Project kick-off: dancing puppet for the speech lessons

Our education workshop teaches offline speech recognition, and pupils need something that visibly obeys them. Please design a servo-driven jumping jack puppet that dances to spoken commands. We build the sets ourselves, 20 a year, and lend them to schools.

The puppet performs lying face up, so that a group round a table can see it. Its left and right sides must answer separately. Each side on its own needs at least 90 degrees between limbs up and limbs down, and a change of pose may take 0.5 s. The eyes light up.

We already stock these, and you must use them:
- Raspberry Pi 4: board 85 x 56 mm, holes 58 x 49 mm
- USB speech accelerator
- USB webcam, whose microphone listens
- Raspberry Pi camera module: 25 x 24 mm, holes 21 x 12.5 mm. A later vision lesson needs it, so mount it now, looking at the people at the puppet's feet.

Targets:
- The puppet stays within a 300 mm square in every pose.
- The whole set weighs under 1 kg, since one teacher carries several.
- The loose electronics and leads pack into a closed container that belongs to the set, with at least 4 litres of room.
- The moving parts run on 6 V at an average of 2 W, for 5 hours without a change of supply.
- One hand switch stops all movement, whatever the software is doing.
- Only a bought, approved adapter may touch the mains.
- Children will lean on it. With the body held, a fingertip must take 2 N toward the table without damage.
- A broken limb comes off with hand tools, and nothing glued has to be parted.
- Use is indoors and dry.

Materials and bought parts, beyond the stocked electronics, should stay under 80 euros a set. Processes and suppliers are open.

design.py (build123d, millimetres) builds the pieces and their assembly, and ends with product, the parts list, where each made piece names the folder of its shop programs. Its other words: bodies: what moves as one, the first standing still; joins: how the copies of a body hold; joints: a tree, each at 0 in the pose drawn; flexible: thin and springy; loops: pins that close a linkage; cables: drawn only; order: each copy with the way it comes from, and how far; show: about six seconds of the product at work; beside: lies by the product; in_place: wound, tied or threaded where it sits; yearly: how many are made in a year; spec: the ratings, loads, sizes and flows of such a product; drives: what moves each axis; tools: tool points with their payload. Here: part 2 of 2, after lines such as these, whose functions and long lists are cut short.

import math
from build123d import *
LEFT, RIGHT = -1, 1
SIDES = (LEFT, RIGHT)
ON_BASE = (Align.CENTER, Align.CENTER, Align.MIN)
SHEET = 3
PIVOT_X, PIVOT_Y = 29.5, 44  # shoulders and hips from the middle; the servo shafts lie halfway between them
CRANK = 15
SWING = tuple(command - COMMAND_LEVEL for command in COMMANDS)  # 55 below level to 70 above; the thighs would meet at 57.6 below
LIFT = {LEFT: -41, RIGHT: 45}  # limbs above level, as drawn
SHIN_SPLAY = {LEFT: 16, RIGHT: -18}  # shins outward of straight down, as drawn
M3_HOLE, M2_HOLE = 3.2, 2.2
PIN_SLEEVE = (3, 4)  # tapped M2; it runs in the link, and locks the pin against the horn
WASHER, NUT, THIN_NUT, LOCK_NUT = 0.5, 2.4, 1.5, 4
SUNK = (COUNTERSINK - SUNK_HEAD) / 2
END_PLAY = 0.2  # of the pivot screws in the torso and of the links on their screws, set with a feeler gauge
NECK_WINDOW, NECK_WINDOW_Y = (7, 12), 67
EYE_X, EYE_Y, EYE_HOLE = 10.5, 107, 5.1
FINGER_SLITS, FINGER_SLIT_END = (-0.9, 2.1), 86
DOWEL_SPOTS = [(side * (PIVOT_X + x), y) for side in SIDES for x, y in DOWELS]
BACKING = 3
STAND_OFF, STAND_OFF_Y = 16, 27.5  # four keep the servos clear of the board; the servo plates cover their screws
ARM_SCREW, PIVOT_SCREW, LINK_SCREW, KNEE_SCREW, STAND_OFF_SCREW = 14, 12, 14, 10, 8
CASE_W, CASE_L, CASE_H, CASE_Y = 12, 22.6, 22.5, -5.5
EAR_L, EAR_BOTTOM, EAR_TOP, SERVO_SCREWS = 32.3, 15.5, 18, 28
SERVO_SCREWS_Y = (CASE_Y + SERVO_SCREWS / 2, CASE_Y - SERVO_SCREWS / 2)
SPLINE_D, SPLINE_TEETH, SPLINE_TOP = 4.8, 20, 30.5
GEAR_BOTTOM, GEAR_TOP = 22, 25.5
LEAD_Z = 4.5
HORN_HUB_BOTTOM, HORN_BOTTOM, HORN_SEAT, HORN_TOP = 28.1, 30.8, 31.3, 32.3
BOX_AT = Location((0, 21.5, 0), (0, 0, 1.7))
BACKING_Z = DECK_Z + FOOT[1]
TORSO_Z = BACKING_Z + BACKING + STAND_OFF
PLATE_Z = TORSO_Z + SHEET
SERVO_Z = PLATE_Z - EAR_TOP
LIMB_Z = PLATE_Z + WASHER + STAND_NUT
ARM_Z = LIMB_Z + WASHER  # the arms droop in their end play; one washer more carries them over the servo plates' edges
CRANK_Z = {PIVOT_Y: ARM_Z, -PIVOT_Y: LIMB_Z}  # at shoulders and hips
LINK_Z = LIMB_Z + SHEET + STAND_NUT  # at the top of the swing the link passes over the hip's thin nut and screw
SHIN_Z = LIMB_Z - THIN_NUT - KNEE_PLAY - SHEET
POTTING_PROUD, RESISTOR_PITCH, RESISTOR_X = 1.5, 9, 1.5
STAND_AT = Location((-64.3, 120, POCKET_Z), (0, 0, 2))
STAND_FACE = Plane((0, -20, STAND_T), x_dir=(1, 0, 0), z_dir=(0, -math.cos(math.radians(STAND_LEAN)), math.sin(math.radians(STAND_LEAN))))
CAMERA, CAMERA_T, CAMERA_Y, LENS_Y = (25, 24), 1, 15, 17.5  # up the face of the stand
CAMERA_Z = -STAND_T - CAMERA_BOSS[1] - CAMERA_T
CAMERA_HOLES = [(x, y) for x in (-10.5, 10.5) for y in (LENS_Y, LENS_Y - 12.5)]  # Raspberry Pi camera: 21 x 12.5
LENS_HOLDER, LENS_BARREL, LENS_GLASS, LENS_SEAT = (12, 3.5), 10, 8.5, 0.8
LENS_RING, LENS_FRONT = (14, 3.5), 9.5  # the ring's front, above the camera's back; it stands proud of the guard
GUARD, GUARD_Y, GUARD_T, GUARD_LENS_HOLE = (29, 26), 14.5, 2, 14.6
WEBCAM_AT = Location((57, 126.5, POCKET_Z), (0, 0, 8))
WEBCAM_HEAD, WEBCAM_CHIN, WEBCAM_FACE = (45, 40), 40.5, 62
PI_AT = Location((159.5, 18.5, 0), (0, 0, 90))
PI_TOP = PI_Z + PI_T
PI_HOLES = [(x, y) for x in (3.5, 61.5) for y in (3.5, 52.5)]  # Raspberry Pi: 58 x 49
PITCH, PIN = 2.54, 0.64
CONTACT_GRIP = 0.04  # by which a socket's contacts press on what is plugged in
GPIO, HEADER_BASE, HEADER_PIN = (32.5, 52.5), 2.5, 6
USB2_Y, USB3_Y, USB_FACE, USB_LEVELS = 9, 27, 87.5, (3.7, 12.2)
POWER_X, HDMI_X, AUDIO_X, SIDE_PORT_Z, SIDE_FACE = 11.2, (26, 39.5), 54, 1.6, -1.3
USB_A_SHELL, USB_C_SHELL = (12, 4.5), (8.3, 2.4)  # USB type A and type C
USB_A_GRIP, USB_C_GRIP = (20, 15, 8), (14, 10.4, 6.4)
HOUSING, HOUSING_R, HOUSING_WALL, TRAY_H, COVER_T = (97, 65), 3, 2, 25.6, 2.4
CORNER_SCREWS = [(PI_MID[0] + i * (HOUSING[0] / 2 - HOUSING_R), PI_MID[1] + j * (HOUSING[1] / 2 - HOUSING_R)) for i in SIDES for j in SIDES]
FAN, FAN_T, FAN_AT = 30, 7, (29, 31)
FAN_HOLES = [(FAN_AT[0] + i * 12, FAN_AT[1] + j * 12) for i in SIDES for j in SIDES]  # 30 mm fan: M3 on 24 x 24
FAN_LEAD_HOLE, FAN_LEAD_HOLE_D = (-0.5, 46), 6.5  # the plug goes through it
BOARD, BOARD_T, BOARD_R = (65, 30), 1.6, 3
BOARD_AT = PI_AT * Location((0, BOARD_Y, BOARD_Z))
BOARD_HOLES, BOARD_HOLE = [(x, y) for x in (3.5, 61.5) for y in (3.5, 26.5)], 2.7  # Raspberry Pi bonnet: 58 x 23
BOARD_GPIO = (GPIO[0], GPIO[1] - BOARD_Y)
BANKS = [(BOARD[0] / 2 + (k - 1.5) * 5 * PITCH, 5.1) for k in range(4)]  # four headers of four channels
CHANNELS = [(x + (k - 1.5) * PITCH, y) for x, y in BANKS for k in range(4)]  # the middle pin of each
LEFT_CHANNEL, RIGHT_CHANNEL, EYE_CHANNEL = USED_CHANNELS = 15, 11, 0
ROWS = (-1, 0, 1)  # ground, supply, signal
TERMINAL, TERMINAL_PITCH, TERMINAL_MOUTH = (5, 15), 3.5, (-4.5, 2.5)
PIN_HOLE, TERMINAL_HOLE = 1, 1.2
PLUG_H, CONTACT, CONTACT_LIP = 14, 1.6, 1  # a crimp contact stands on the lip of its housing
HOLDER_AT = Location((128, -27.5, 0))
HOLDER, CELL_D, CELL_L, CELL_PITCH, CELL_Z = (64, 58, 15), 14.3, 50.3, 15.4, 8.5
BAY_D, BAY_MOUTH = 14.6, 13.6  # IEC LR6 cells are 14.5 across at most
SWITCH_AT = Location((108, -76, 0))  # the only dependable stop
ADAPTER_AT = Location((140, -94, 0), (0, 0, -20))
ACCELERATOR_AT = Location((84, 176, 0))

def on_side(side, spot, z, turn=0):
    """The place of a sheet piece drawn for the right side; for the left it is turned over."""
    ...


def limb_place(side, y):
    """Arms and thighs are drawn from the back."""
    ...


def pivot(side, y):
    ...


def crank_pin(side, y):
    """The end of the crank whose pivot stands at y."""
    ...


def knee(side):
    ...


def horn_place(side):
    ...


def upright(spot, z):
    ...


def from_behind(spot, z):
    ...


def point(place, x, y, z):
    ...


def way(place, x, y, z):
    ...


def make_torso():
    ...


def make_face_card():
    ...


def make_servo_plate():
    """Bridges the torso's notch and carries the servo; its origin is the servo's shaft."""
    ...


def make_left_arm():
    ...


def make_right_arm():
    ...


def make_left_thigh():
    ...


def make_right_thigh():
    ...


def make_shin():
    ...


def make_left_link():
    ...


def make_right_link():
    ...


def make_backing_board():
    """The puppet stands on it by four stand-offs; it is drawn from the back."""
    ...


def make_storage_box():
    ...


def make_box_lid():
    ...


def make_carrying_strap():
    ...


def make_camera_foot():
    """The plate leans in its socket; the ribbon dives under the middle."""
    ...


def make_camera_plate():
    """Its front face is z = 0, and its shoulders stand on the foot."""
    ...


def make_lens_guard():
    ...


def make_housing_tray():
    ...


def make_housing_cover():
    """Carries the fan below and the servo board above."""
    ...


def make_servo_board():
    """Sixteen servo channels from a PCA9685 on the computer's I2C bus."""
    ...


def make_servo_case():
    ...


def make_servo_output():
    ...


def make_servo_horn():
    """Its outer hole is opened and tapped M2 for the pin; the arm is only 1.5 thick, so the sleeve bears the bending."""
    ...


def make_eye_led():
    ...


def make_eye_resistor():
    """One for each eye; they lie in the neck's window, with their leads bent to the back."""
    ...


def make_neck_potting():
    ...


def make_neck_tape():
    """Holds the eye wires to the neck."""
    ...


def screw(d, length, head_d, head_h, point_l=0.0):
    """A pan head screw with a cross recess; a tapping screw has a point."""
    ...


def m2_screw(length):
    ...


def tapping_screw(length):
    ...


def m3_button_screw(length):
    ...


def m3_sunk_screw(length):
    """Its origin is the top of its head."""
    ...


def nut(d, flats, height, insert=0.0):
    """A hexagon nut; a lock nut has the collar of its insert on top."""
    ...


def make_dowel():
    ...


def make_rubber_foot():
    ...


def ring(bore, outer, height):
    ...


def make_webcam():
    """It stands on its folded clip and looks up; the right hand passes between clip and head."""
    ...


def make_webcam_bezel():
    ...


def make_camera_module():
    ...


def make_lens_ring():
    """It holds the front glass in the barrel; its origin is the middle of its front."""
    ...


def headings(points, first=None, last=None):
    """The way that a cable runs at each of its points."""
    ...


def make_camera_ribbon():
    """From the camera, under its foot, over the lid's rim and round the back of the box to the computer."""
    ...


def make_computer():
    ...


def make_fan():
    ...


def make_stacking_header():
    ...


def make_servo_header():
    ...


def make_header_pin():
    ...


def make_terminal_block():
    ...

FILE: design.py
def pin_plug(pins):
    """A crimp housing for 0.64 square pins at 2.54."""
    with BuildPart() as plug:
        Box(PITCH - 0.1, pins * PITCH - 0.1, PLUG_H, align=ON_BASE)
        with GridLocations(0, PITCH, 1, pins):
            Box(PIN_HOLE, PIN_HOLE, CONTACT_LIP, align=ON_BASE, mode=Mode.SUBTRACT)
            with Locations((0, 0, CONTACT_LIP)):
                Box(CONTACT, CONTACT, PLUG_H, align=ON_BASE, mode=Mode.SUBTRACT)
    return plug.part


def make_crimp_contact():
    with BuildPart() as contact:
        with Locations((0, 0, CONTACT_LIP)):
            Box(CONTACT, CONTACT, PLUG_H - CONTACT_LIP, align=ON_BASE)
        Box(PIN - CONTACT_GRIP, PIN - CONTACT_GRIP, HEADER_PIN + 0.5, align=ON_BASE, mode=Mode.SUBTRACT)
    return contact.part


def usb_plug(shell, grip):
    """Its origin is the socket's mouth, and its cord leaves along +x."""
    with BuildPart() as plug:
        with Locations((1, 0)):
            Box(*shell, align=(Align.MAX, Align.CENTER, Align.CENTER))
        with BuildSketch(Plane.YZ.offset(1)):
            RectangleRounded(*grip[1:], 2)
        extrude(amount=grip[0])
        with BuildSketch(Plane.YZ.offset(1 + grip[0])):
            Circle(2.6)
        extrude(amount=6)
    return plug.part


def make_accelerator():
    with BuildPart() as stick:
        with BuildSketch():
            RectangleRounded(65, 30, 4)
            with GridLocations(58, 23, 2, 2):
                Circle(1.3, mode=Mode.SUBTRACT)
        extrude(amount=8)
        with Locations((0, 0, 8)), GridLocations(0, 3, 1, 7):
            Box(44, 1.2, 2, mode=Mode.SUBTRACT)
        with Locations((32.5, 0, 4)):
            Box(12, *(size - CONTACT_GRIP for size in USB_C_SHELL), mode=Mode.SUBTRACT)
    return stick.part


def make_battery_holder():
    """Four AA cells in series, each between a stud and a spring."""
    width, length, height = HOLDER
    room = length - 3
    with BuildPart() as holder:
        with BuildSketch():
            RectangleRounded(width, length, 1.5)
        extrude(amount=height)
        with Locations((0, 0, CELL_Z + (BAY_D - CELL_D) / 2)):
            with Locations((0, 0, 3.5)):
                Box(3 * CELL_PITCH, room, height, align=ON_BASE, mode=Mode.SUBTRACT)
            with GridLocations(CELL_PITCH, 0, 4, 1):
                Cylinder(BAY_D / 2, room, rotation=(90, 0, 0), mode=Mode.SUBTRACT)
                Box(BAY_MOUTH, room, height, align=ON_BASE, mode=Mode.SUBTRACT)
        for k in range(4):
            with Locations(cell_place(k)):
                with Locations((0, 0, CELL_L)):
                    Cylinder(2, 0.8, align=ON_BASE)
                Cone(4, 2.5, room - CELL_L - 0.8, align=(Align.CENTER, Align.CENTER, Align.MAX))
    return holder.part


def cell_place(k):
    """In the holder; the cells point in turn to either end."""
    plus = 1 if k % 2 else -1
    return Location(((k - 1.5) * CELL_PITCH, plus * ((HOLDER[1] - 3) / 2 - 0.8 - CELL_L), CELL_Z), (-90 * plus, 0, 0))


def make_cell():
    with BuildPart() as cell:
        Cylinder(CELL_D / 2, CELL_L - 1.2, align=ON_BASE)
        chamfer(cell.edges().filter_by(GeomType.CIRCLE), 0.4)
        Cylinder(2.55, CELL_L, align=ON_BASE)
    return cell.part


def make_battery_switch():
    with BuildPart() as switch:
        with BuildSketch():
            RectangleRounded(26, 12, 4)
        extrude(amount=9)
        with Locations((0, 0, 9)):
            Box(11, 6, 3, rotation=(0, 10, 0))
    return switch.part


def make_mains_adapter():
    with BuildPart() as adapter:
        with BuildSketch():
            RectangleRounded(20, 42, 5)
        extrude(amount=42)
        fillet(adapter.edges().group_by(Axis.Z)[-1], 3)
        # Europlug, EN 50075: a nose of 35.3 x 13.7 x 18, and pins of 4 x 19, 19 apart
        with BuildSketch(Plane.XZ.offset(20)):
            with Locations((0, 20)):
                Polygon(*[(way * x, way * z) for way in SIDES for x, z in ((6.85, -12.8), (6.85, 12.8), (2, 17.65), (-2, 17.65))], align=None)
        extrude(amount=19)
        with BuildSketch(Plane.XZ.offset(39)):
            with Locations((0, 20)), GridLocations(0, 19, 1, 2):
                Circle(2)
        extrude(amount=19)
        with Locations((0, 22, 8)):
            Cylinder(3, 8, rotation=(90, 0, 0))
    return adapter.part


# ================================================================ Assembly
PIVOTS = [pivot(side, y) for side in SIDES for y in (PIVOT_Y, -PIVOT_Y)]  # left shoulder, left hip, right shoulder, right hip
LINK_PINS = [crank_pin(side, y) for side in SIDES for y in (PIVOT_Y, -PIVOT_Y)]
CRANKS_Z = [CRANK_Z[y] for _ in SIDES for y in (PIVOT_Y, -PIVOT_Y)]
KNEES = [knee(side) for side in SIDES]
STAND_OFFS = [pivot(side, y) for side in SIDES for y in (STAND_OFF_Y, -STAND_OFF_Y)]
SERVO_SPOTS = [pivot(side, y) for side in SIDES for y in SERVO_SCREWS_Y]
CAMERA_AT = STAND_AT * STAND_FACE.location
ON_BOARD = BOARD_AT * Location((0, 0, BOARD_T))
FAN_PLUG_AT = ON_BOARD * Location((BOARD_GPIO[0] - 8 * PITCH, BOARD_GPIO[1] + PITCH / 2, HEADER_BASE), (0, 0, 90))  # pins 4 and 6
WEBCAM_PLUG_AT = PI_AT * Location((USB_FACE, USB2_Y, PI_TOP + USB_LEVELS[1]))
ACCELERATOR_PLUG_AT = PI_AT * Location((USB_FACE, USB3_Y, PI_TOP + USB_LEVELS[0]))
POWER_PLUG_AT = PI_AT * Location((POWER_X, SIDE_FACE, PI_TOP + SIDE_PORT_Z), (0, 0, -90))
STICK_PLUG_AT = ACCELERATOR_AT * Location((32.5, 0, 4))

if __name__ == "__main__":
    shin, servo_plate, dowel, eye_resistor, rubber_foot = make_shin(), make_servo_plate(), make_dowel(), make_eye_resistor(), make_rubber_foot()
    servo_case, servo_output, servo_horn, eye_led = make_servo_case(), make_servo_output(), make_servo_horn(), make_eye_led()
    fan_screw, arm_screw, pivot_screw, knee_screw = (m3_button_screw(length) for length in (14, ARM_SCREW, PIVOT_SCREW, KNEE_SCREW))
    link_screw, stand_off_screw = m3_sunk_screw(LINK_SCREW), m3_sunk_screw(STAND_OFF_SCREW)
    plain_nut, thin_nut, lock_nut, stand_off = nut(3, 5.5, NUT), nut(3, 5.5, THIN_NUT), nut(3, 5.5, NUT, LOCK_NUT - NUT), nut(3, 5.5, STAND_OFF)
    m2_nut, m2_lock_nut = nut(2, 4, 1.6), nut(2, 4, 1.6, 0.6)
    washer, sleeve = ring(M3_HOLE, 7, WASHER), ring(2, *PIN_SLEEVE)
    servo_screw, horn_pin, camera_screw, horn_screw = m2_screw(8), m2_screw(6), m2_screw(10), screw(1.6, 4, 3.2, 1.3)
    board_screw, housing_screw = tapping_screw(6.5), tapping_screw(9.5)
    servo_header, header_pin, servo_plug, contact, cell = make_servo_header(), make_header_pin(), pin_plug(3), make_crimp_contact(), make_cell()
    usb_a_plug, usb_c_plug = usb_plug((10, *USB_A_SHELL), USB_A_GRIP), usb_plug((7, *USB_C_SHELL), USB_C_GRIP)
    link_nut_z, sleeve_z = LINK_Z + SHEET + END_PLAY, SERVO_Z + HORN_BOTTOM - PIN_SLEEVE[1]
    assembly = Compound(children=[
        BOX_AT * make_storage_box(),  # Storage box-1
        BOX_AT * make_box_lid(),  # Box lid-1
        BOX_AT * make_carrying_strap(),  # Carrying strap-1
        Location((0, 0, BACKING_Z + BACKING), (0, 180, 0)) * make_backing_board(),  # Backing board-1
        *[upright(spot, BACKING_Z) * rubber_foot for spot in PIVOTS],  # Rubber foot
        *[upright(spot, BACKING_Z + BACKING) * stand_off for spot in STAND_OFFS],  # Stand-off
        *[upright(spot, PLATE_Z - SUNK) * stand_off_screw for spot in STAND_OFFS],  # Stand-off screw
        *[from_behind(spot, BACKING_Z + SUNK) * stand_off_screw for spot in STAND_OFFS],  # Stand-off screw
        Location((0, 0, TORSO_Z)) * make_torso(),  # Torso-1
        Location((0, 0, PLATE_Z)) * make_face_card(),  # Face-1
        *[Location((side * EYE_X, EYE_Y, TORSO_Z - 1), (0, 0, 90)) * eye_led for side in SIDES],  # Eye LED
        *[Location((side * RESISTOR_X, NECK_WINDOW_Y, TORSO_Z + SHEET / 2)) * eye_resistor for side in SIDES],  # Eye resistor
        Location((0, NECK_WINDOW_Y, TORSO_Z)) * make_neck_potting(),  # Neck potting-1
        Location((0, NECK_WINDOW_Y + 2.5, TORSO_Z)) * make_neck_tape(),  # Neck tape-1
        *[on_side(side, pivot(side, 0), PLATE_Z) * servo_plate for side in SIDES],  # Servo plate
        *[upright(spot, TORSO_Z) * dowel for spot in DOWEL_SPOTS],  # Plate dowel
        *[upright(pivot(side, 0), SERVO_Z) * servo_case for side in SIDES],  # Servo case
        *[horn_place(side) * servo_output for side in SIDES],  # Servo output
        *[horn_place(side) * servo_horn for side in SIDES],  # Servo horn
        *[upright(pivot(side, 0), SERVO_Z + HORN_SEAT) * horn_screw for side in SIDES],  # Horn screw
        upright(crank_pin(LEFT, 0), SERVO_Z + HORN_TOP) * horn_pin,  # Horn pin-1
        from_behind(crank_pin(RIGHT, 0), sleeve_z) * horn_pin,  # Horn pin-2
        *[upright(crank_pin(side, 0), sleeve_z) * sleeve for side in SIDES],  # Pin sleeve
        *[upright(spot, PLATE_Z + SHEET) * servo_screw for spot in SERVO_SPOTS],  # Servo screw
        *[from_behind(spot, SERVO_Z + EAR_BOTTOM) * m2_lock_nut for spot in SERVO_SPOTS],  # Servo nut
        *[from_behind(pivot(side, PIVOT_Y), TORSO_Z - END_PLAY - WASHER) * arm_screw for side in SIDES],  # Arm screw
        *[from_behind(pivot(side, -PIVOT_Y), TORSO_Z - END_PLAY - WASHER) * pivot_screw for side in SIDES],  # Pivot screw
        *[upright(spot, z) * washer for z in (TORSO_Z - END_PLAY - WASHER, PLATE_Z, LIMB_Z - WASHER) for spot in PIVOTS],  # Washer
        *[upright(spot, PLATE_Z + WASHER) * plain_nut for spot in PIVOTS],  # Inner nut
        limb_place(LEFT, PIVOT_Y) * make_left_arm(),  # Left arm-1
        limb_place(RIGHT, PIVOT_Y) * make_right_arm(),  # Right arm-1
        limb_place(LEFT, -PIVOT_Y) * make_left_thigh(),  # Left thigh-1
        limb_place(RIGHT, -PIVOT_Y) * make_right_thigh(),  # Right thigh-1
        *[upright(spot, z + SHEET) * thin_nut for spot, z in zip(PIVOTS, CRANKS_Z)],  # Pivot nut
        *[upright(spot, z) * thin_nut for z in (LIMB_Z + SHEET, LIMB_Z - THIN_NUT) for spot in KNEES],  # Pivot nut
        *[on_side(side, knee(side), SHIN_Z, SHIN_SPLAY[side]) * shin for side in SIDES],  # Shin
        *[from_behind(spot, SHIN_Z) * knee_screw for spot in KNEES],  # Knee screw
        on_side(LEFT, crank_pin(LEFT, 0), LINK_Z) * make_left_link(),  # Left link-1
        on_side(RIGHT, crank_pin(RIGHT, 0), LINK_Z) * make_right_link(),  # Right link-1
        *[from_behind(spot, z + SUNK) * link_screw for spot, z in zip(LINK_PINS, CRANKS_Z)],  # Link screw
        *[Location((*spot, z + SHEET), (0, 0, 20)) * plain_nut for spot, z in zip(LINK_PINS, CRANKS_Z)],  # Link nut
        *[Location((*spot, z), (0, 0, 20)) * plain_nut for z in (link_nut_z, link_nut_z + NUT) for spot in LINK_PINS],  # Link nut
        *[upright(pivot(side, PIVOT_Y), ARM_Z - WASHER) * washer for side in SIDES],  # Washer
        *[upright(crank_pin(side, -PIVOT_Y), LINK_Z - WASHER) * washer for side in SIDES],  # Washer
        STAND_AT * make_camera_foot(),  # Camera foot-1
        CAMERA_AT * make_camera_plate(),  # Camera plate-1
        CAMERA_AT * Location((0, 0, CAMERA_Z)) * make_camera_module(),  # Camera module-1
        CAMERA_AT * Location((0, LENS_Y, CAMERA_Z + LENS_FRONT)) * make_lens_ring(),  # Lens ring-1
        CAMERA_AT * make_lens_guard(),  # Lens guard-1
        *[CAMERA_AT * upright(spot, GUARD_T) * camera_screw for spot in CAMERA_HOLES],  # Camera screw
        *[CAMERA_AT * from_behind(spot, CAMERA_Z) * m2_nut for spot in CAMERA_HOLES],  # Camera nut
        Location() * make_camera_ribbon(),  # Camera ribbon-1
        WEBCAM_AT * make_webcam(),  # Webcam-1
        WEBCAM_AT * make_webcam_bezel(),  # Webcam bezel-1
        PI_AT * make_housing_tray(),  # Housing tray-1
        PI_AT * Location((0, 0, TRAY_H)) * make_housing_cover(),  # Housing cover-1
        PI_AT * Location((0, 0, PI_TOP)) * make_computer(),  # Computer-1
        PI_AT * upright(FAN_AT, TRAY_H - FAN_T) * make_fan(),  # Fan-1
        *[PI_AT * upright(spot, PI_TOP) * board_screw for spot in PI_HOLES],  # Board screw
        *[ON_BOARD * upright(spot, 0) * board_screw for spot in BOARD_HOLES],  # Board screw
        *[PI_AT * upright(spot, TRAY_H + COVER_T) * housing_screw for spot in CORNER_SCREWS],  # Housing screw
        *[PI_AT * upright(spot, TRAY_H + COVER_T) * fan_screw for spot in FAN_HOLES],  # Fan screw
        *[PI_AT * from_behind(spot, TRAY_H - FAN_T) * lock_nut for spot in FAN_HOLES],  # Lock nut
        BOARD_AT * make_servo_board(),  # Servo board-1
        BOARD_AT * upright(BOARD_GPIO, 0) * make_stacking_header(),  # Stacking header-1
        *[ON_BOARD * upright(spot, 0) * servo_header for spot in BANKS],  # Servo header
        *[ON_BOARD * Location((x, y + row * PITCH, 0)) * header_pin for x, y in CHANNELS for row in ROWS],  # Header pin
        ON_BOARD * upright(TERMINAL, 0) * make_terminal_block(),  # Terminal block-1
        *[ON_BOARD * upright(CHANNELS[k], HEADER_BASE) * servo_plug for k in USED_CHANNELS],  # Channel plug
        *[ON_BOARD * upright(CHANNELS[k], HEADER_BASE) * Location((0, row * PITCH, 0)) * contact for k in USED_CHANNELS for row in ROWS],  # Channel contact
        FAN_PLUG_AT * pin_plug(2),  # Fan plug-1
        *[FAN_PLUG_AT * Location((0, side * PITCH / 2, 0)) * contact for side in SIDES],  # Fan contact
        *[place * usb_a_plug for place in (WEBCAM_PLUG_AT, ACCELERATOR_PLUG_AT)],  # USB A plug
        *[place * usb_c_plug for place in (POWER_PLUG_AT, STICK_PLUG_AT)],  # USB C plug
        ACCELERATOR_AT * make_accelerator(),  # Accelerator-1
        ADAPTER_AT * make_mains_adapter(),  # Mains adapter-1
        HOLDER_AT * make_battery_holder(),  # Battery holder-1
        *[HOLDER_AT * cell_place(k) * cell for k in range(4)],  # Cell
        SWITCH_AT * make_battery_switch(),  # Battery switch-1
    ])


# ================================================================ Cables
CORE = 1.2


def cable(d, finish, points, first=None, last=None):
    ways = headings(points, first, last)
    return {"d": d, "finish": finish, "through": [["frame", list(Vector(spot)), list(heading)] for spot, heading in zip(points, ways)]}


def channel_pin(channel, row):
    """The top of one contact in a channel's plug."""
    x, y = CHANNELS[channel]
    return point(ON_BOARD, x, y + row * PITCH, HEADER_BASE + PLUG_H)


def servo_lead(side, channel, stations):
    """Three cores side by side; each station is a point and the way from the brown core to the orange one."""
    exit_point = (side * PIVOT_X, CASE_Y + CASE_L / 2, SERVO_Z + LEAD_Z)
    stations = [(exit_point, (1, 0, 0)), *stations]
    return [cable(CORE, finish, [Vector(spot) + Vector(across).normalized() * row * CORE for spot, across in stations] + [channel_pin(channel, row)], (0, 1, 0), (0, 0, -1))
            for row, finish in zip(ROWS, ("#5a2412 plastic", "#d8260c plastic", "#f5872a plastic"))]


def eye_leads():
    """Each LED has its own resistor, from the channel's 6 V pin; their anodes are toward the neck, and their cathodes return to its switched pin."""
    z, behind = TORSO_Z - 4.4, TORSO_Z - 1.3
    anode, cathode = ({side: (side * EYE_X, EYE_Y + pole * 1.25, z) for side in SIDES} for pole in (-1, 1))
    feed, outlet = ({side: (side * RESISTOR_X, NECK_WINDOW_Y + end * RESISTOR_PITCH / 2, behind) for side in SIDES} for end in (-1, 1))
    run = [(18, 18, 148), (37, 11.5, 145), (58, 5.4, 142.3), (79, -0.6, 141.8), (98, -10.6, 141.8), (109, -21, 131), (118, -14, 95), (127, 18, 66)]
    beside = [(x, y + 0.8, z + 1) for x, y, z in run]
    down_the_neck = [(x, y, TORSO_Z - depth) for x, y, depth in ((-17, 101, 3.5), (-12, 86, 1.5), (-11, 77, 1), (-11, 62, 1), (-1, 38, 3))]
    return [
        cable(CORE, "black plastic", [channel_pin(EYE_CHANNEL, 0), *beside[::-1], (4, 42, TORSO_Z - 2.5), feed[RIGHT]], (0, 0, 1), (0, 1, 0)),
        cable(0.5, "grey plastic", [feed[RIGHT], feed[LEFT]]),
        *(cable(CORE, "grey plastic", [outlet[side], (side * 2, 80, behind), (side * 6, 92, TORSO_Z - 2.5), anode[side]], (0, 1, 0), (0, 1, 0)) for side in SIDES),
        cable(CORE, "black plastic", [cathode[RIGHT], cathode[LEFT]]),
        cable(CORE, "black plastic", [cathode[LEFT], *down_the_neck, *run, channel_pin(EYE_CHANNEL, 1)], (-1, 0, 0), (0, 0, -1)),
    ]


def fan_leads():
    def core(row, finish):
        beside = row * 0.5
        return cable(1, finish, [point(PI_AT, x + beside, y + beside, z) for x, y, z in ((FAN_AT[0] - FAN / 2 - beside, 38, 20), (5, 42, 19), (*FAN_LEAD_HOLE, 23), (*FAN_LEAD_HOLE, 28), (-2.5, 48, 36), (0, 51, 55), (7, 53, 59))]
                     + [point(FAN_PLUG_AT, 0, -row * PITCH / 2, PLUG_H)], (0, -1, 0), (0, 0, -1))
    return [core(-1, "red plastic"), core(1, "black plastic")]


def supply_leads():
    """Both ends of the cells' string lie at the holder's near end: plus at the first cell's stud, minus at the last cell's spring."""
    stud, spring = (point(HOLDER_AT, cell_place(k).position.X, -HOLDER[1] / 2, CELL_Z) for k in (0, 3))
    plus, minus = (point(ON_BOARD, TERMINAL[0] + TERMINAL_MOUTH[0] + 1, TERMINAL[1] + pole * TERMINAL_PITCH / 2, TERMINAL_MOUTH[1]) for pole in (1, -1))
    cord_end = lambda place, grip: point(place, grip[0] + 7, 0, 0)
    return [
        cable(1.6, "yellow plastic", [stud, (107, -62, 7), (113, -64, 5), (126, -61, 4), (131, -66, 4), (129, -73, 4), point(SWITCH_AT, 13, 0, 4)], (0, -1, 0), (-1, 0, 0)),
        cable(1.6, "yellow plastic", [point(SWITCH_AT, -13, 0, 4), (87, -66, 3), (90, -30, 6), (103, -8, 28), plus + Vector(0, -10, 0), plus], (-1, 0, 0), (0, 1, 0)),
        cable(1.6, "blue plastic", [spring, (146, -65, 10), (122, -64, 12), (100, -63, 12), (92, -52, 12), (94, -33, 18), (107, -9, 30), minus + Vector(0, -10, 0), minus],
              (0, -1, 0), (0, 1, 0)),
        cable(3.5, "black rubber", [point(ADAPTER_AT, 0, 26, 8), (182, -48, 3), (204, -5, 3), (198, 23, 7), cord_end(POWER_PLUG_AT, USB_C_GRIP)], way(ADAPTER_AT, 0, 1, 0), (-1, 0, 0)),
        cable(3.5, "black rubber", [point(WEBCAM_AT, WEBCAM_HEAD[0] / 2 - 0.5, 3, WEBCAM_FACE - 12), (108, 128, 168), (150, 135, 125), (178, 152, 58), (166, 153, 26), cord_end(WEBCAM_PLUG_AT, USB_A_GRIP)], way(WEBCAM_AT, 1, 0, 0), (0, -1, 0)),
        cable(3.5, "white rubber", [cord_end(STICK_PLUG_AT, USB_C_GRIP), (152, 168, 5), (142, 152, 10), cord_end(ACCELERATOR_PLUG_AT, USB_A_GRIP)], (1, 0, 0), (0, -1, 0)),
    ]


# ================================================================ Product
def copies(piece, *numbers):
    return [f"{piece}-{n}" for n in numbers]


def put(names, come_from=(0, 0, 1), travel=30):
    return {"put": names, "from": list(come_from), "travel": travel}


BEHIND = (0, 0, -1)
NAMES = {LEFT: "left", RIGHT: "right"}
NUMBER = {LEFT: 1, RIGHT: 2}
LINK = {LEFT: "Left link-1", RIGHT: "Right link-1"}
ARM = {LEFT: "Left arm-1", RIGHT: "Right arm-1"}
THIGHS = {LEFT: "Left thigh-1", RIGHT: "Right thigh-1"}


def pivot_joint(k):
    """The k-th of the shoulders and hips, from behind. The two nuts clamp the limb to the screw, which turns in the torso."""
    n = (k + 1) // 2
    screw, under_limb = (f"Arm screw-{n}", (k + 8, n + 12)) if k % 2 else (f"Pivot screw-{n}", (k + 8,))
    return [screw, *copies("Washer", k, k + 4), f"Inner nut-{k}", *copies("Washer", *under_limb), f"Pivot nut-{k}"]


def link_joint(k):
    """The k-th of the link ends, from behind. The first nut clamps the screw to its crank; the last two are jammed above the link.

    The link rides on that first nylon nut at the arm, and on a washer at the thigh.
    """
    washer = [] if k % 2 else [f"Washer-{k // 2 + 14}"]
    return [f"Link screw-{k}", f"Link nut-{k}", *washer, *copies("Link nut", k + 4, k + 8)]


def knee_joint(n):
    """The two nuts clamp the screw to the thigh, and the shin hangs on its head."""
    return [f"Knee screw-{n}", *copies("Pivot nut", n + 6, n + 4)]


def bodies_of(side):
    name, n = NAMES[side], NUMBER[side]
    return {
        f"{name} horn": [f"Servo output-{n}", f"Servo horn-{n}", f"Horn screw-{n}", f"Horn pin-{n}", f"Pin sleeve-{n}"],
        f"{name} link": [LINK[side]],
        f"{name} arm": [ARM[side], *pivot_joint(2 * n - 1), *link_joint(2 * n - 1)],
        f"{name} thigh": [THIGHS[side], *pivot_joint(2 * n), *link_joint(2 * n), *knee_joint(n)],
        f"{name} shin": [f"Shin-{n}"],
    }


def joints_of(side):
    """Each joint turns the way that lifts the limbs. The shins swing loose on their screws, and turn aside where they touch."""
    name = NAMES[side]

    def hinge(joint, on, moves, spot, z, **more):
        return {"name": f"{name} {joint}", "type": "hinge", "on": on, "moves": f"{name} {moves}", "at": [*spot, z + SHEET / 2], "axis": [0, 0, side], **more}

    return [
        hinge("servo", "frame", "horn", pivot(side, 0), SERVO_Z + GEAR_TOP - 0.7, range=[end - LIFT[side] for end in SWING]),
        hinge("horn pin", f"{name} horn", "link", crank_pin(side, 0), LINK_Z),
        hinge("shoulder", "frame", "arm", pivot(side, PIVOT_Y), TORSO_Z),
        hinge("hip", "frame", "thigh", pivot(side, -PIVOT_Y), TORSO_Z),
        hinge("knee", f"{name} thigh", "shin", knee(side), SHIN_Z, slack=True),
    ]


def servo_steps(side):
    """The servo is screwed to its plate on the bench; its ears and nuts then drop into the torso's notch."""
    name, n = NAMES[side], NUMBER[side]
    return [
        {"group": f"{name} drive", "steps": [
            {"put": [f"Servo plate-{n}"]}, put([f"Servo case-{n}", f"Servo output-{n}"], BEHIND),
            put(copies("Servo screw", 2 * n - 1, 2 * n)), put(copies("Servo nut", 2 * n - 1, 2 * n), BEHIND)]},
        put([f"@{name} drive"]),
    ]


def linkage_steps(side):
    """Link, arm, leg and, on the right, the horn are joined on the bench, where the screw heads can be reached, and go on as one."""
    name, n = NAMES[side], NUMBER[side]
    knee_screw, inner_nut, outer_nut = knee_joint(n)
    arm_end, leg_end = link_joint(2 * n - 1), link_joint(2 * n)
    shoulder, hip = pivot_joint(2 * n - 1), pivot_joint(2 * n)
    horn = [put(["Pin sleeve-2"], BEHIND), put(["Servo horn-2"]), put(["Horn pin-2"], BEHIND)] if side == RIGHT else []

    def in_turn(*names):
        return [put([name]) for name in names]

    return [
        *(step for screw, washer, *front, _ in (shoulder, hip) for step in (put([washer], BEHIND), put([screw], BEHIND), *in_turn(*front))),
        {"group": f"{name} linkage", "steps": [
            {"put": [LINK[side]]}, *horn,
            {"group": f"{name} leg", "steps": [
                {"put": [f"Shin-{n}"]}, put([knee_screw], BEHIND), *in_turn(inner_nut, THIGHS[side], outer_nut), put(leg_end[:1], BEHIND), *in_turn(*leg_end[1:-2])]},
            put([f"@{name} leg"], BEHIND), *in_turn(*leg_end[-2:]),
            {"group": f"{name} arm", "steps": [{"put": [ARM[side]]}, put(arm_end[:1], BEHIND), *in_turn(*arm_end[1:-2])]},
            put([f"@{name} arm"], BEHIND), *in_turn(*arm_end[-2:])]},
        put([f"@{name} linkage"]), put([shoulder[-1], hip[-1]]),
    ]


def dance(left, right, seconds=0.5):
    """A pose, by each side's angle above level; the loose shins keep their heading while the thighs carry them along."""
    turns = {side: lift - LIFT[side] for side, lift in ((LEFT, left), (RIGHT, right))}
    return {"move": {f"{NAMES[side]} {joint}": sign * turns[side] for side in SIDES for joint, sign in (("servo", 1), ("knee", -1))}, "seconds": seconds}


# Zero: each servo is held at its level command while its horn goes on, at the tooth that points nearest to the other servo's shaft. The rest, half a tooth
# or 9 degrees at most, is trimmed in the program until a straightedge lies over both horn screws and both horn pins. The poses keep that far inside the range.
UP, LEVEL, DOWN = 60, 0, -46
BOTH_DOWN = -28  # the knees stay 55 apart and a foot reaches 46, so neither loose shin can be caught against the other knee
WHITE_SHEET = {"material": "PVC", "finish": "#e6ded2 plastic"}
BLACK_PRINT = {"material": "PETG", "finish": "black plastic"}
BRASS = {"material": "brass C360", "finish": "brass"}
NYLON = {"material": "PA6", "finish": "#f6e9c8 plastic"}
SERVO = "micro servo SG90, 4.8 to 6 V, 0.17 N m, with potentiometer"
WEBCAM = "USB webcam with microphone, 5 V"
PI_CAMERA = "Raspberry Pi camera module v2 with wide-angle lens, 3.3 V"
HEADER, SERVO_PLUG, FAN_PLUG = "pin header 3 x 4, 2.54 pitch", "servo plug, 3 ways, 2.54 pitch, 3 A", "crimp plug, 2 ways, 2.54 pitch"
CONTACT_METAL = {"material": "brass C260", "finish": "brass"}
HEADER_PINS = copies("Header pin", *range(1, len(ROWS) * len(CHANNELS) + 1))
FEET = copies("Rubber foot", 1, 2, 3, 4)
FRONT, BACK = list(way(CAMERA_AT, 0, 0, 1)), list(way(CAMERA_AT, 0, 0, -1))

product = {
    "name": "Hearing Jumping Jack, servo-driven puppet robot",
    "yearly": 20,
    "pieces": {
        "Torso": {"folder": "torso", **WHITE_SHEET},
        "Servo plate": {"folder": "servo_plate", **WHITE_SHEET},
        "Left arm": {"folder": "left_arm", **WHITE_SHEET},
        "Right arm": {"folder": "right_arm", **WHITE_SHEET},
        "Left thigh": {"folder": "left_thigh", **WHITE_SHEET},
        "Right thigh": {"folder": "right_thigh", **WHITE_SHEET},
        "Shin": {"folder": "shin", **WHITE_SHEET},
        "Left link": {"folder": "left_link", **WHITE_SHEET},
        "Right link": {"folder": "right_link", **WHITE_SHEET},
        "Face": {"folder": "face", "material": "card", "finish": "#b3a9b0 card"},
        "Backing board": {"folder": "backing_board", "material": "MDF", "finish": "MDF"},
        "Camera foot": {"folder": "camera_foot", **BLACK_PRINT},
        "Camera plate": {"folder": "camera_plate", **BLACK_PRINT},
        "Lens guard": {"folder": "lens_guard", "material": "acrylic", "finish": "clear"},
        "Housing tray": {"folder": "housing_tray", **BLACK_PRINT},
        "Housing cover": {"folder": "housing_cover", **BLACK_PRINT},
        "Servo board": {"folder": "servo_board", "material": "FR4", "finish": "#1c3f7a plastic"},  # the colour is solder mask
        "Storage box": {"folder": "storage_box", "material": "PP", "finish": "clear"},
        "Box lid": {"folder": "box_lid", "material": "PP", "finish": "clear"},
        "Servo case": {"bought": SERVO, "finish": "#0f2f9c plastic", "material": "ABS", "grams": 8.4},
        "Servo output": {"bought": SERVO, "finish": "white plastic", "material": "acetal (POM)", "grams": 0.6,
                         "threads": [{"male": False, "d": 1.6, "pitch": 0.35, "from": [0, 0, SPLINE_TOP], "to": [0, 0, SPLINE_TOP - 4.5]}]},
        "Servo horn": {"bought": "micro servo horn, single arm, 20 teeth", "finish": "white plastic", "material": "PA6", "grams": 0.3,
                       "threads": [{"male": False, "d": 2, "pitch": 0.4, "from": [CRANK, 0, HORN_TOP], "to": [CRANK, 0, HORN_BOTTOM]}]},
        "Horn screw": {"bought": "ISO7045 M1.6x4"},
        "Horn pin": {"bought": "ISO7045 M2x6", "finish": "brass"},
        "Servo screw": {"bought": "ISO7045 M2x8", "finish": "brass"},
        "Servo nut": {"bought": "ISO10511 M2"},
        "Plate dowel": {"bought": "ISO2338 2x6"},

        "Arm screw": {"bought": f"ISO7380 M3x{ARM_SCREW}", "finish": "zinc steel"},
        "Pivot screw": {"bought": f"ISO7380 M3x{PIVOT_SCREW}", "finish": "zinc steel"},
        "Stand-off screw": {"bought": f"ISO10642 M3x{STAND_OFF_SCREW}", "finish": "zinc steel"},
        "Stand-off": {"bought": f"hexagon stand-off M3 x {STAND_OFF}, tapped through", **BRASS, "grams": 2.6,
                      "threads": [{"male": False, "d": 3, "pitch": 0.5, "from": [0, 0, STAND_OFF], "to": [0, 0, 0]}]},
        "Rubber foot": {"bought": "FOOT 10x3"},
        "Inner nut": {"bought": "ISO4032 M3"},
        "Pivot nut": {"bought": "ISO4035 M3"},  # 0.15 N m, which presses the sheet with 13 MPa
        "Knee screw": {"bought": f"ISO7380 M3x{KNEE_SCREW}", "finish": "zinc steel"},
        "Link screw": {"bought": f"ISO10642 M3x{LINK_SCREW}", **NYLON},
        "Link nut": {"bought": "ISO4032 M3", **NYLON},
        "Pin sleeve": {"bought": "round brass spacer 3 x 4, tapped M2", "finish": "brass", "material": "brass C360", "grams": 0.1,
                       "threads": [{"male": False, "d": 2, "pitch": 0.4, "from": [0, 0, PIN_SLEEVE[1]], "to": [0, 0, 0]}]},
        "Lock nut": {"bought": "ISO10511 M3"},
        "Washer": {"bought": "NYLON M3"},
        "Eye LED": {"bought": "LED 5", "finish": "white plastic"},
        "Eye resistor": {"bought": "resistor 180 ohm 0.25 W, axial", "finish": "#a8ad84 paint", "grams": 0.2},
        "Neck potting": {"bought": "hot-melt glue", "finish": "clear", "grams": 0.4},
        "Neck tape": {"bought": "clear adhesive tape 15 wide", "finish": "clear", "material": "PET", "grams": 0.1, "flexible": True},
        "Webcam": {"bought": WEBCAM, "finish": "black plastic", "material": "ABS", "grams": 70},
        "Webcam bezel": {"bought": WEBCAM, "finish": "chrome", "material": "ABS", "grams": 0.5},
        "Camera module": {"bought": PI_CAMERA, "finish": "#1d241f plastic", "grams": 5,
                          "threads": [{"male": True, "d": LENS_BARREL, "pitch": 0.5, "from": [0, LENS_Y, LENS_FRONT - LENS_SEAT], "to": [0, LENS_Y, CAMERA_T + LENS_HOLDER[1]]}]},
        "Lens ring": {"bought": PI_CAMERA, "finish": "#d4cfc4 plastic", "material": "ABS", "grams": 0.3,
                      "threads": [{"male": False, "d": LENS_BARREL, "pitch": 0.5, "from": [0, 0, -LENS_RING[1]], "to": [0, 0, -LENS_SEAT]}]},
        "Camera ribbon": {"bought": "flat flexible cable, 15 ways, 500 long", "finish": "white plastic", "material": "PET", "grams": 4, "flexible": True},  # copper strips in the film
        "Camera screw": {"bought": "ISO7045 M2x10", "finish": "blackened steel"},
        "Camera nut": {"bought": "ISO4032 M2"},
        "Computer": {"bought": "Raspberry Pi 4 with memory card, 5 V 6 W", "finish": "#1f6b3a plastic", "grams": 46},
        "Fan": {"bought": "fan 30 x 30 x 7, 5 V 0.5 W", "finish": "black plastic", "material": "PBT-GF30", "grams": 6},
        "Fan screw": {"bought": "ISO7380 M3x14", "finish": "blackened steel"},
        "Board screw": {"bought": "TAPPING 2.2x6.5"},
        "Housing screw": {"bought": "TAPPING 2.2x9.5", "finish": "blackened steel"},
        "Stacking header": {"bought": "stacking header 2 x 20, 2.54 pitch, 22 high", "finish": "black plastic", "grams": 7},  # two of 11, with brass contacts
        "Servo header": {"bought": HEADER, "finish": "black plastic", "material": "PBT-GF30", "grams": 0.3},
        "Header pin": {"bought": HEADER, **CONTACT_METAL, "grams": 0.04},
        "Terminal block": {"bought": "screw terminal block, 2 ways, 3.5 pitch, 10 A", "finish": "green plastic", "grams": 1.2},
        "Channel plug": {"bought": SERVO_PLUG, "finish": "black plastic", "material": "PA6", "grams": 0.2},
        "Channel contact": {"bought": SERVO_PLUG, **CONTACT_METAL, "grams": 0.07},
        "Fan plug": {"bought": FAN_PLUG, "finish": "black plastic", "material": "PA6", "grams": 0.15},
        "Fan contact": {"bought": FAN_PLUG, **CONTACT_METAL, "grams": 0.07},
        "USB A plug": {"bought": "moulded USB A plug", "finish": "black plastic", "grams": 5},
        "USB C plug": {"bought": "moulded USB C plug", "finish": "black plastic", "grams": 3},
        "Accelerator": {"bought": "Coral USB accelerator, 5 V 2 W", "finish": "aluminium", "grams": 20},
        "Mains adapter": {"bought": "plug-in power supply, 5 V 3 A, double insulated", "finish": "black plastic", "grams": 50},
        "Battery holder": {"bought": "battery holder for 4 AA cells, 6 V 2.5 Ah", "finish": "black plastic", "material": "PP", "grams": 16},
        "Cell": {"bought": "CELL AA", "finish": "#d6c92a paint", "grams": 23},
        "Battery switch": {"bought": "cord switch 3 A", "finish": "black plastic", "grams": 5},
        "Carrying strap": {"bought": "hook-and-loop strap 20 wide, 900 long", "finish": "black plastic", "material": "PA6", "grams": 8, "flexible": True},
    },
    "bodies": {"frame": ["Storage box-1", "Box lid-1", "Torso-1"], **bodies_of(LEFT), **bodies_of(RIGHT)},
    "joins": [
        ["Box lid-1", "Storage box-1", "rests"],
        ["Carrying strap-1", "Box lid-1", "rests"],
        *[[name, "Box lid-1", "rests"] for name in ["Camera foot-1", "Webcam-1", *FEET]],
        *[[name, "Backing board-1", "glue"] for name in FEET],  # self-adhesive
        *[[name, "Torso-1", "glue"] for name in ["Face-1", "Neck potting-1", *copies("Servo plate", 1, 2), *copies("Plate dowel", 1, 2, 3, 4), *copies("Eye LED", 1, 2)]],
        *[[name, "Neck potting-1", "glue"] for name in ["Neck tape-1", *copies("Eye resistor", 1, 2)]],
        ["Camera plate-1", "Camera foot-1", "glue"],
        # The ribbon's ends are latched in their sockets
        *[["Camera ribbon-1", name, "press"] for name in ("Camera module-1", "Computer-1")],
        *[[name, "Servo board-1", "solder"] for name in ["Stacking header-1", "Terminal block-1", *HEADER_PINS]],
        *[[name, f"Servo header-{k // 12 + 1}", "press"] for k, name in enumerate(HEADER_PINS)],
        # Plugs are held by spring contacts, and pull off by hand
        *[[f"Channel contact-{3 * k + n}", f"Header pin-{3 * channel + n}", "press"] for k, channel in enumerate(USED_CHANNELS) for n in (1, 2, 3)],
        *[[name, "Stacking header-1", "press"] for name in copies("Fan contact", 1, 2)],
        *[[name, "Computer-1", "press"] for name in ["Stacking header-1", "USB C plug-1", *copies("USB A plug", 1, 2)]],
        ["USB C plug-2", "Accelerator-1", "press"],
        *[[name, "Battery holder-1", "snap"] for name in copies("Cell", 1, 2, 3, 4)],
    ],
    "joints": joints_of(LEFT) + joints_of(RIGHT),
    "loops": [{"between": [f"{NAMES[side]} link", f"{NAMES[side]} {limb}"], "at": [*crank_pin(side, y), LINK_Z + SHEET / 2], "axis": [0, 0, 1]}
              for side in SIDES for limb, y in (("arm", PIVOT_Y), ("thigh", -PIVOT_Y))],
    # Peak is the servo's stall torque and rated about a third of it; a dance step needs 0.009 N m.
    "drives": [{"joint": f"{NAMES[side]} servo", "by": [f"Servo case-{NUMBER[side]}", f"Servo output-{NUMBER[side]}"], "rated": 0.06, "peak": 0.17, "speed": 500, "brake": False}
               for side in SIDES],
    "tools": [{"on": ARM[side], "at": list(point(on_side(side, pivot(side, PIVOT_Y), ARM_Z, LIFT[side]), FINGER_SLIT_END, 0.6, SHEET / 2)), "payload_kg": 0}
              for side in SIDES],
    # Servo rail, 6 V, 2 A: four AA cells > battery switch > terminal block > resettable fuse > reverse-polarity transistor > middle pins of all channels,
    # and the board's own 3.3 V regulator.
    # Logic rail, 5 V, 3 A: mains adapter > USB C > computer > webcam and accelerator (USB), fan (header pins 4 and 6), camera (ribbon).
    # The computer commands the PCA9685 over I2C through the stacking header, which also joins the two grounds.
    # Servos (0.3 to 1 A stalled, driver and potentiometer inside): left on channel 15, right on 11, by three-core leads of 0.14 mm2, 300 long.
    # Eyes: channel 0's 6 V pin > 180 ohms for each LED, in the neck > (6 - 3.1) / 180 = 16 mA each > channel 0's transistor on the board > ground.
    # Stop: the battery switch cuts servos, eyes and the PCA9685. Its 3.3 V has no feed from the computer and drains through 1 kilohm, so it wakes reset, with its outputs off;
    # the computer reads that rail on GPIO 19 and sets the chip up anew.
    # Stall: pulses pass only while the program holds GPIO 26 high, and it ends a servo's pulses 0.5 s after each move, since lying limbs need no holding torque.
    "cables": [
        *servo_lead(LEFT, LEFT_CHANNEL, [((-26, 22, 144), (5, -3, 0)), ((-5, 34, 146), (1, -5, 0)), ((38, 36.5, 146.5), (0, -1, 0)), ((80, 38.5, 146.5), (0, -1, 0)),
                                         ((100, 37.5, 144), (0, -1, 0)), ((112, 40, 125), (0, -1, 0)), ((122, 54, 90), (-1, -1, 0)), ((128, 71, 66), (-1, 0, 0))]),
        *servo_lead(RIGHT, RIGHT_CHANNEL, [((31, 17, 143), (3, -1, 0)), ((38, 27, 143), (1, -1, 0)), ((54, 36, 143.2), (1, -4, 0)), ((70, 35.5, 143.5), (-1, -3, 0)),
                                           ((85, 24.5, 143.8), (-2, -3, 0)), ((99, 16.5, 143.5), (-1, -2, 0)), ((110, 13, 130), (0, -1, 0)), ((120, 30, 95), (-2, -1, 0)),
                                           ((128, 56, 66), (-1, 0, 0))]),
        *eye_leads(), *fan_leads(), *supply_leads(),
    ],
    "order": [
        {"put": ["Storage box-1"]},
        put(["Box lid-1"]),
        {"group": "puppet", "steps": [
            {"put": ["Torso-1"]}, put(copies("Stand-off screw", 1, 2, 3, 4)), put(copies("Stand-off", 1, 2, 3, 4), BEHIND),
            put(copies("Plate dowel", 1, 2, 3, 4)), put(["Face-1"]),
            put(copies("Eye LED", 1, 2), BEHIND),
            put(copies("Eye resistor", 1, 2)),
            {"put": ["Neck potting-1"], "in_place": "poured"},
            {"put": ["Neck tape-1"], "in_place": "wound"},
            *servo_steps(RIGHT), *servo_steps(LEFT),
            *linkage_steps(RIGHT), *linkage_steps(LEFT),
            {"group": "pinned horn", "steps": [{"put": ["Servo horn-1"]}, put(["Horn pin-1"]), put(["Pin sleeve-1"], BEHIND)]},
            put(["@pinned horn"]), put(copies("Horn screw", 1, 2)),
            put(["Backing board-1"], BEHIND), put(copies("Stand-off screw", 5, 6, 7, 8), BEHIND), put(FEET, BEHIND)]},
        put(["@puppet"]),
        {"group": "camera", "steps": [
            {"put": ["Camera plate-1"]}, put(["Camera module-1", "Lens ring-1"], BACK), put(["Lens guard-1"], FRONT),
            put(copies("Camera screw", 1, 2, 3, 4), FRONT), put(copies("Camera nut", 1, 2, 3, 4), BACK), put(["Camera foot-1"], way(CAMERA_AT, 0, -1, 0))]},
        put(["@camera"], travel=60),
        {"put": ["Webcam-1", "Webcam bezel-1"], "path": [[0, 0, 15], [0, 80, 0]]},
        {"group": "computer", "steps": [
            {"put": ["Housing tray-1"]}, put(["Computer-1"]), put(copies("Board screw", 1, 2, 3, 4)),
            {"group": "cover", "steps": [{"put": ["Housing cover-1"]}, put(["Fan-1"], BEHIND), put(copies("Fan screw", 1, 2, 3, 4)), put(copies("Lock nut", 1, 2, 3, 4), BEHIND)]},
            put(["@cover"]), put(copies("Housing screw", 1, 2, 3, 4)),
            {"group": "servo board", "steps": [{"put": ["Servo board-1"]}, put(["Stacking header-1"], BEHIND), put(["Terminal block-1", *copies("Servo header", 1, 2, 3, 4), *HEADER_PINS])]},
            put(["@servo board"]), put(copies("Board screw", 5, 6, 7, 8)), put(["Fan plug-1", *copies("Fan contact", 1, 2)])]},
        put(["@computer"], (1, 0, 0), 80),
        put(["Battery holder-1"], (1, 0, 0), 80), put(copies("Cell", 1, 2, 3, 4)), put(["Battery switch-1", "Mains adapter-1"]), put(["Accelerator-1"], (0, 1, 0), 40),
        put([*copies("Channel plug", 1, 2, 3), *copies("Channel contact", *range(1, 10))]), put(copies("USB A plug", 1, 2), (0, 1, 0), 15), put(copies("USB C plug", 1, 2), (1, 0, 0), 15),
        # The ribbon is latched through the cover's window, threaded through the stand's foot and latched at the camera's back.
        {"put": ["Camera ribbon-1"], "in_place": "threaded"},
        # The strap passes between the puppet's backing board and torso, and closes on itself.
        {"put": ["Carrying strap-1"], "in_place": "threaded"},
    ],
    "show": [{"light": True, "seconds": 0.5},
             *[dance(left, right) for left, right in ((LEVEL, LEVEL), (UP, UP), (BOTH_DOWN, BOTH_DOWN), (UP, UP), (UP, DOWN), (DOWN, UP), (UP, LEVEL), (LEVEL, DOWN), (DOWN, LEVEL), (LEVEL, UP))],
             dance(LIFT[LEFT], LIFT[RIGHT])],
    "beside": ["Housing tray-1", "Battery holder-1", "Battery switch-1", "Accelerator-1", "Mains adapter-1"],
    # Volts, watts and hours are the servo rail's; the computer takes about 11 W more from its adapter
    "spec": {"grams": 743, "volts": 6, "watts": 2, "run_hours": 5},
}
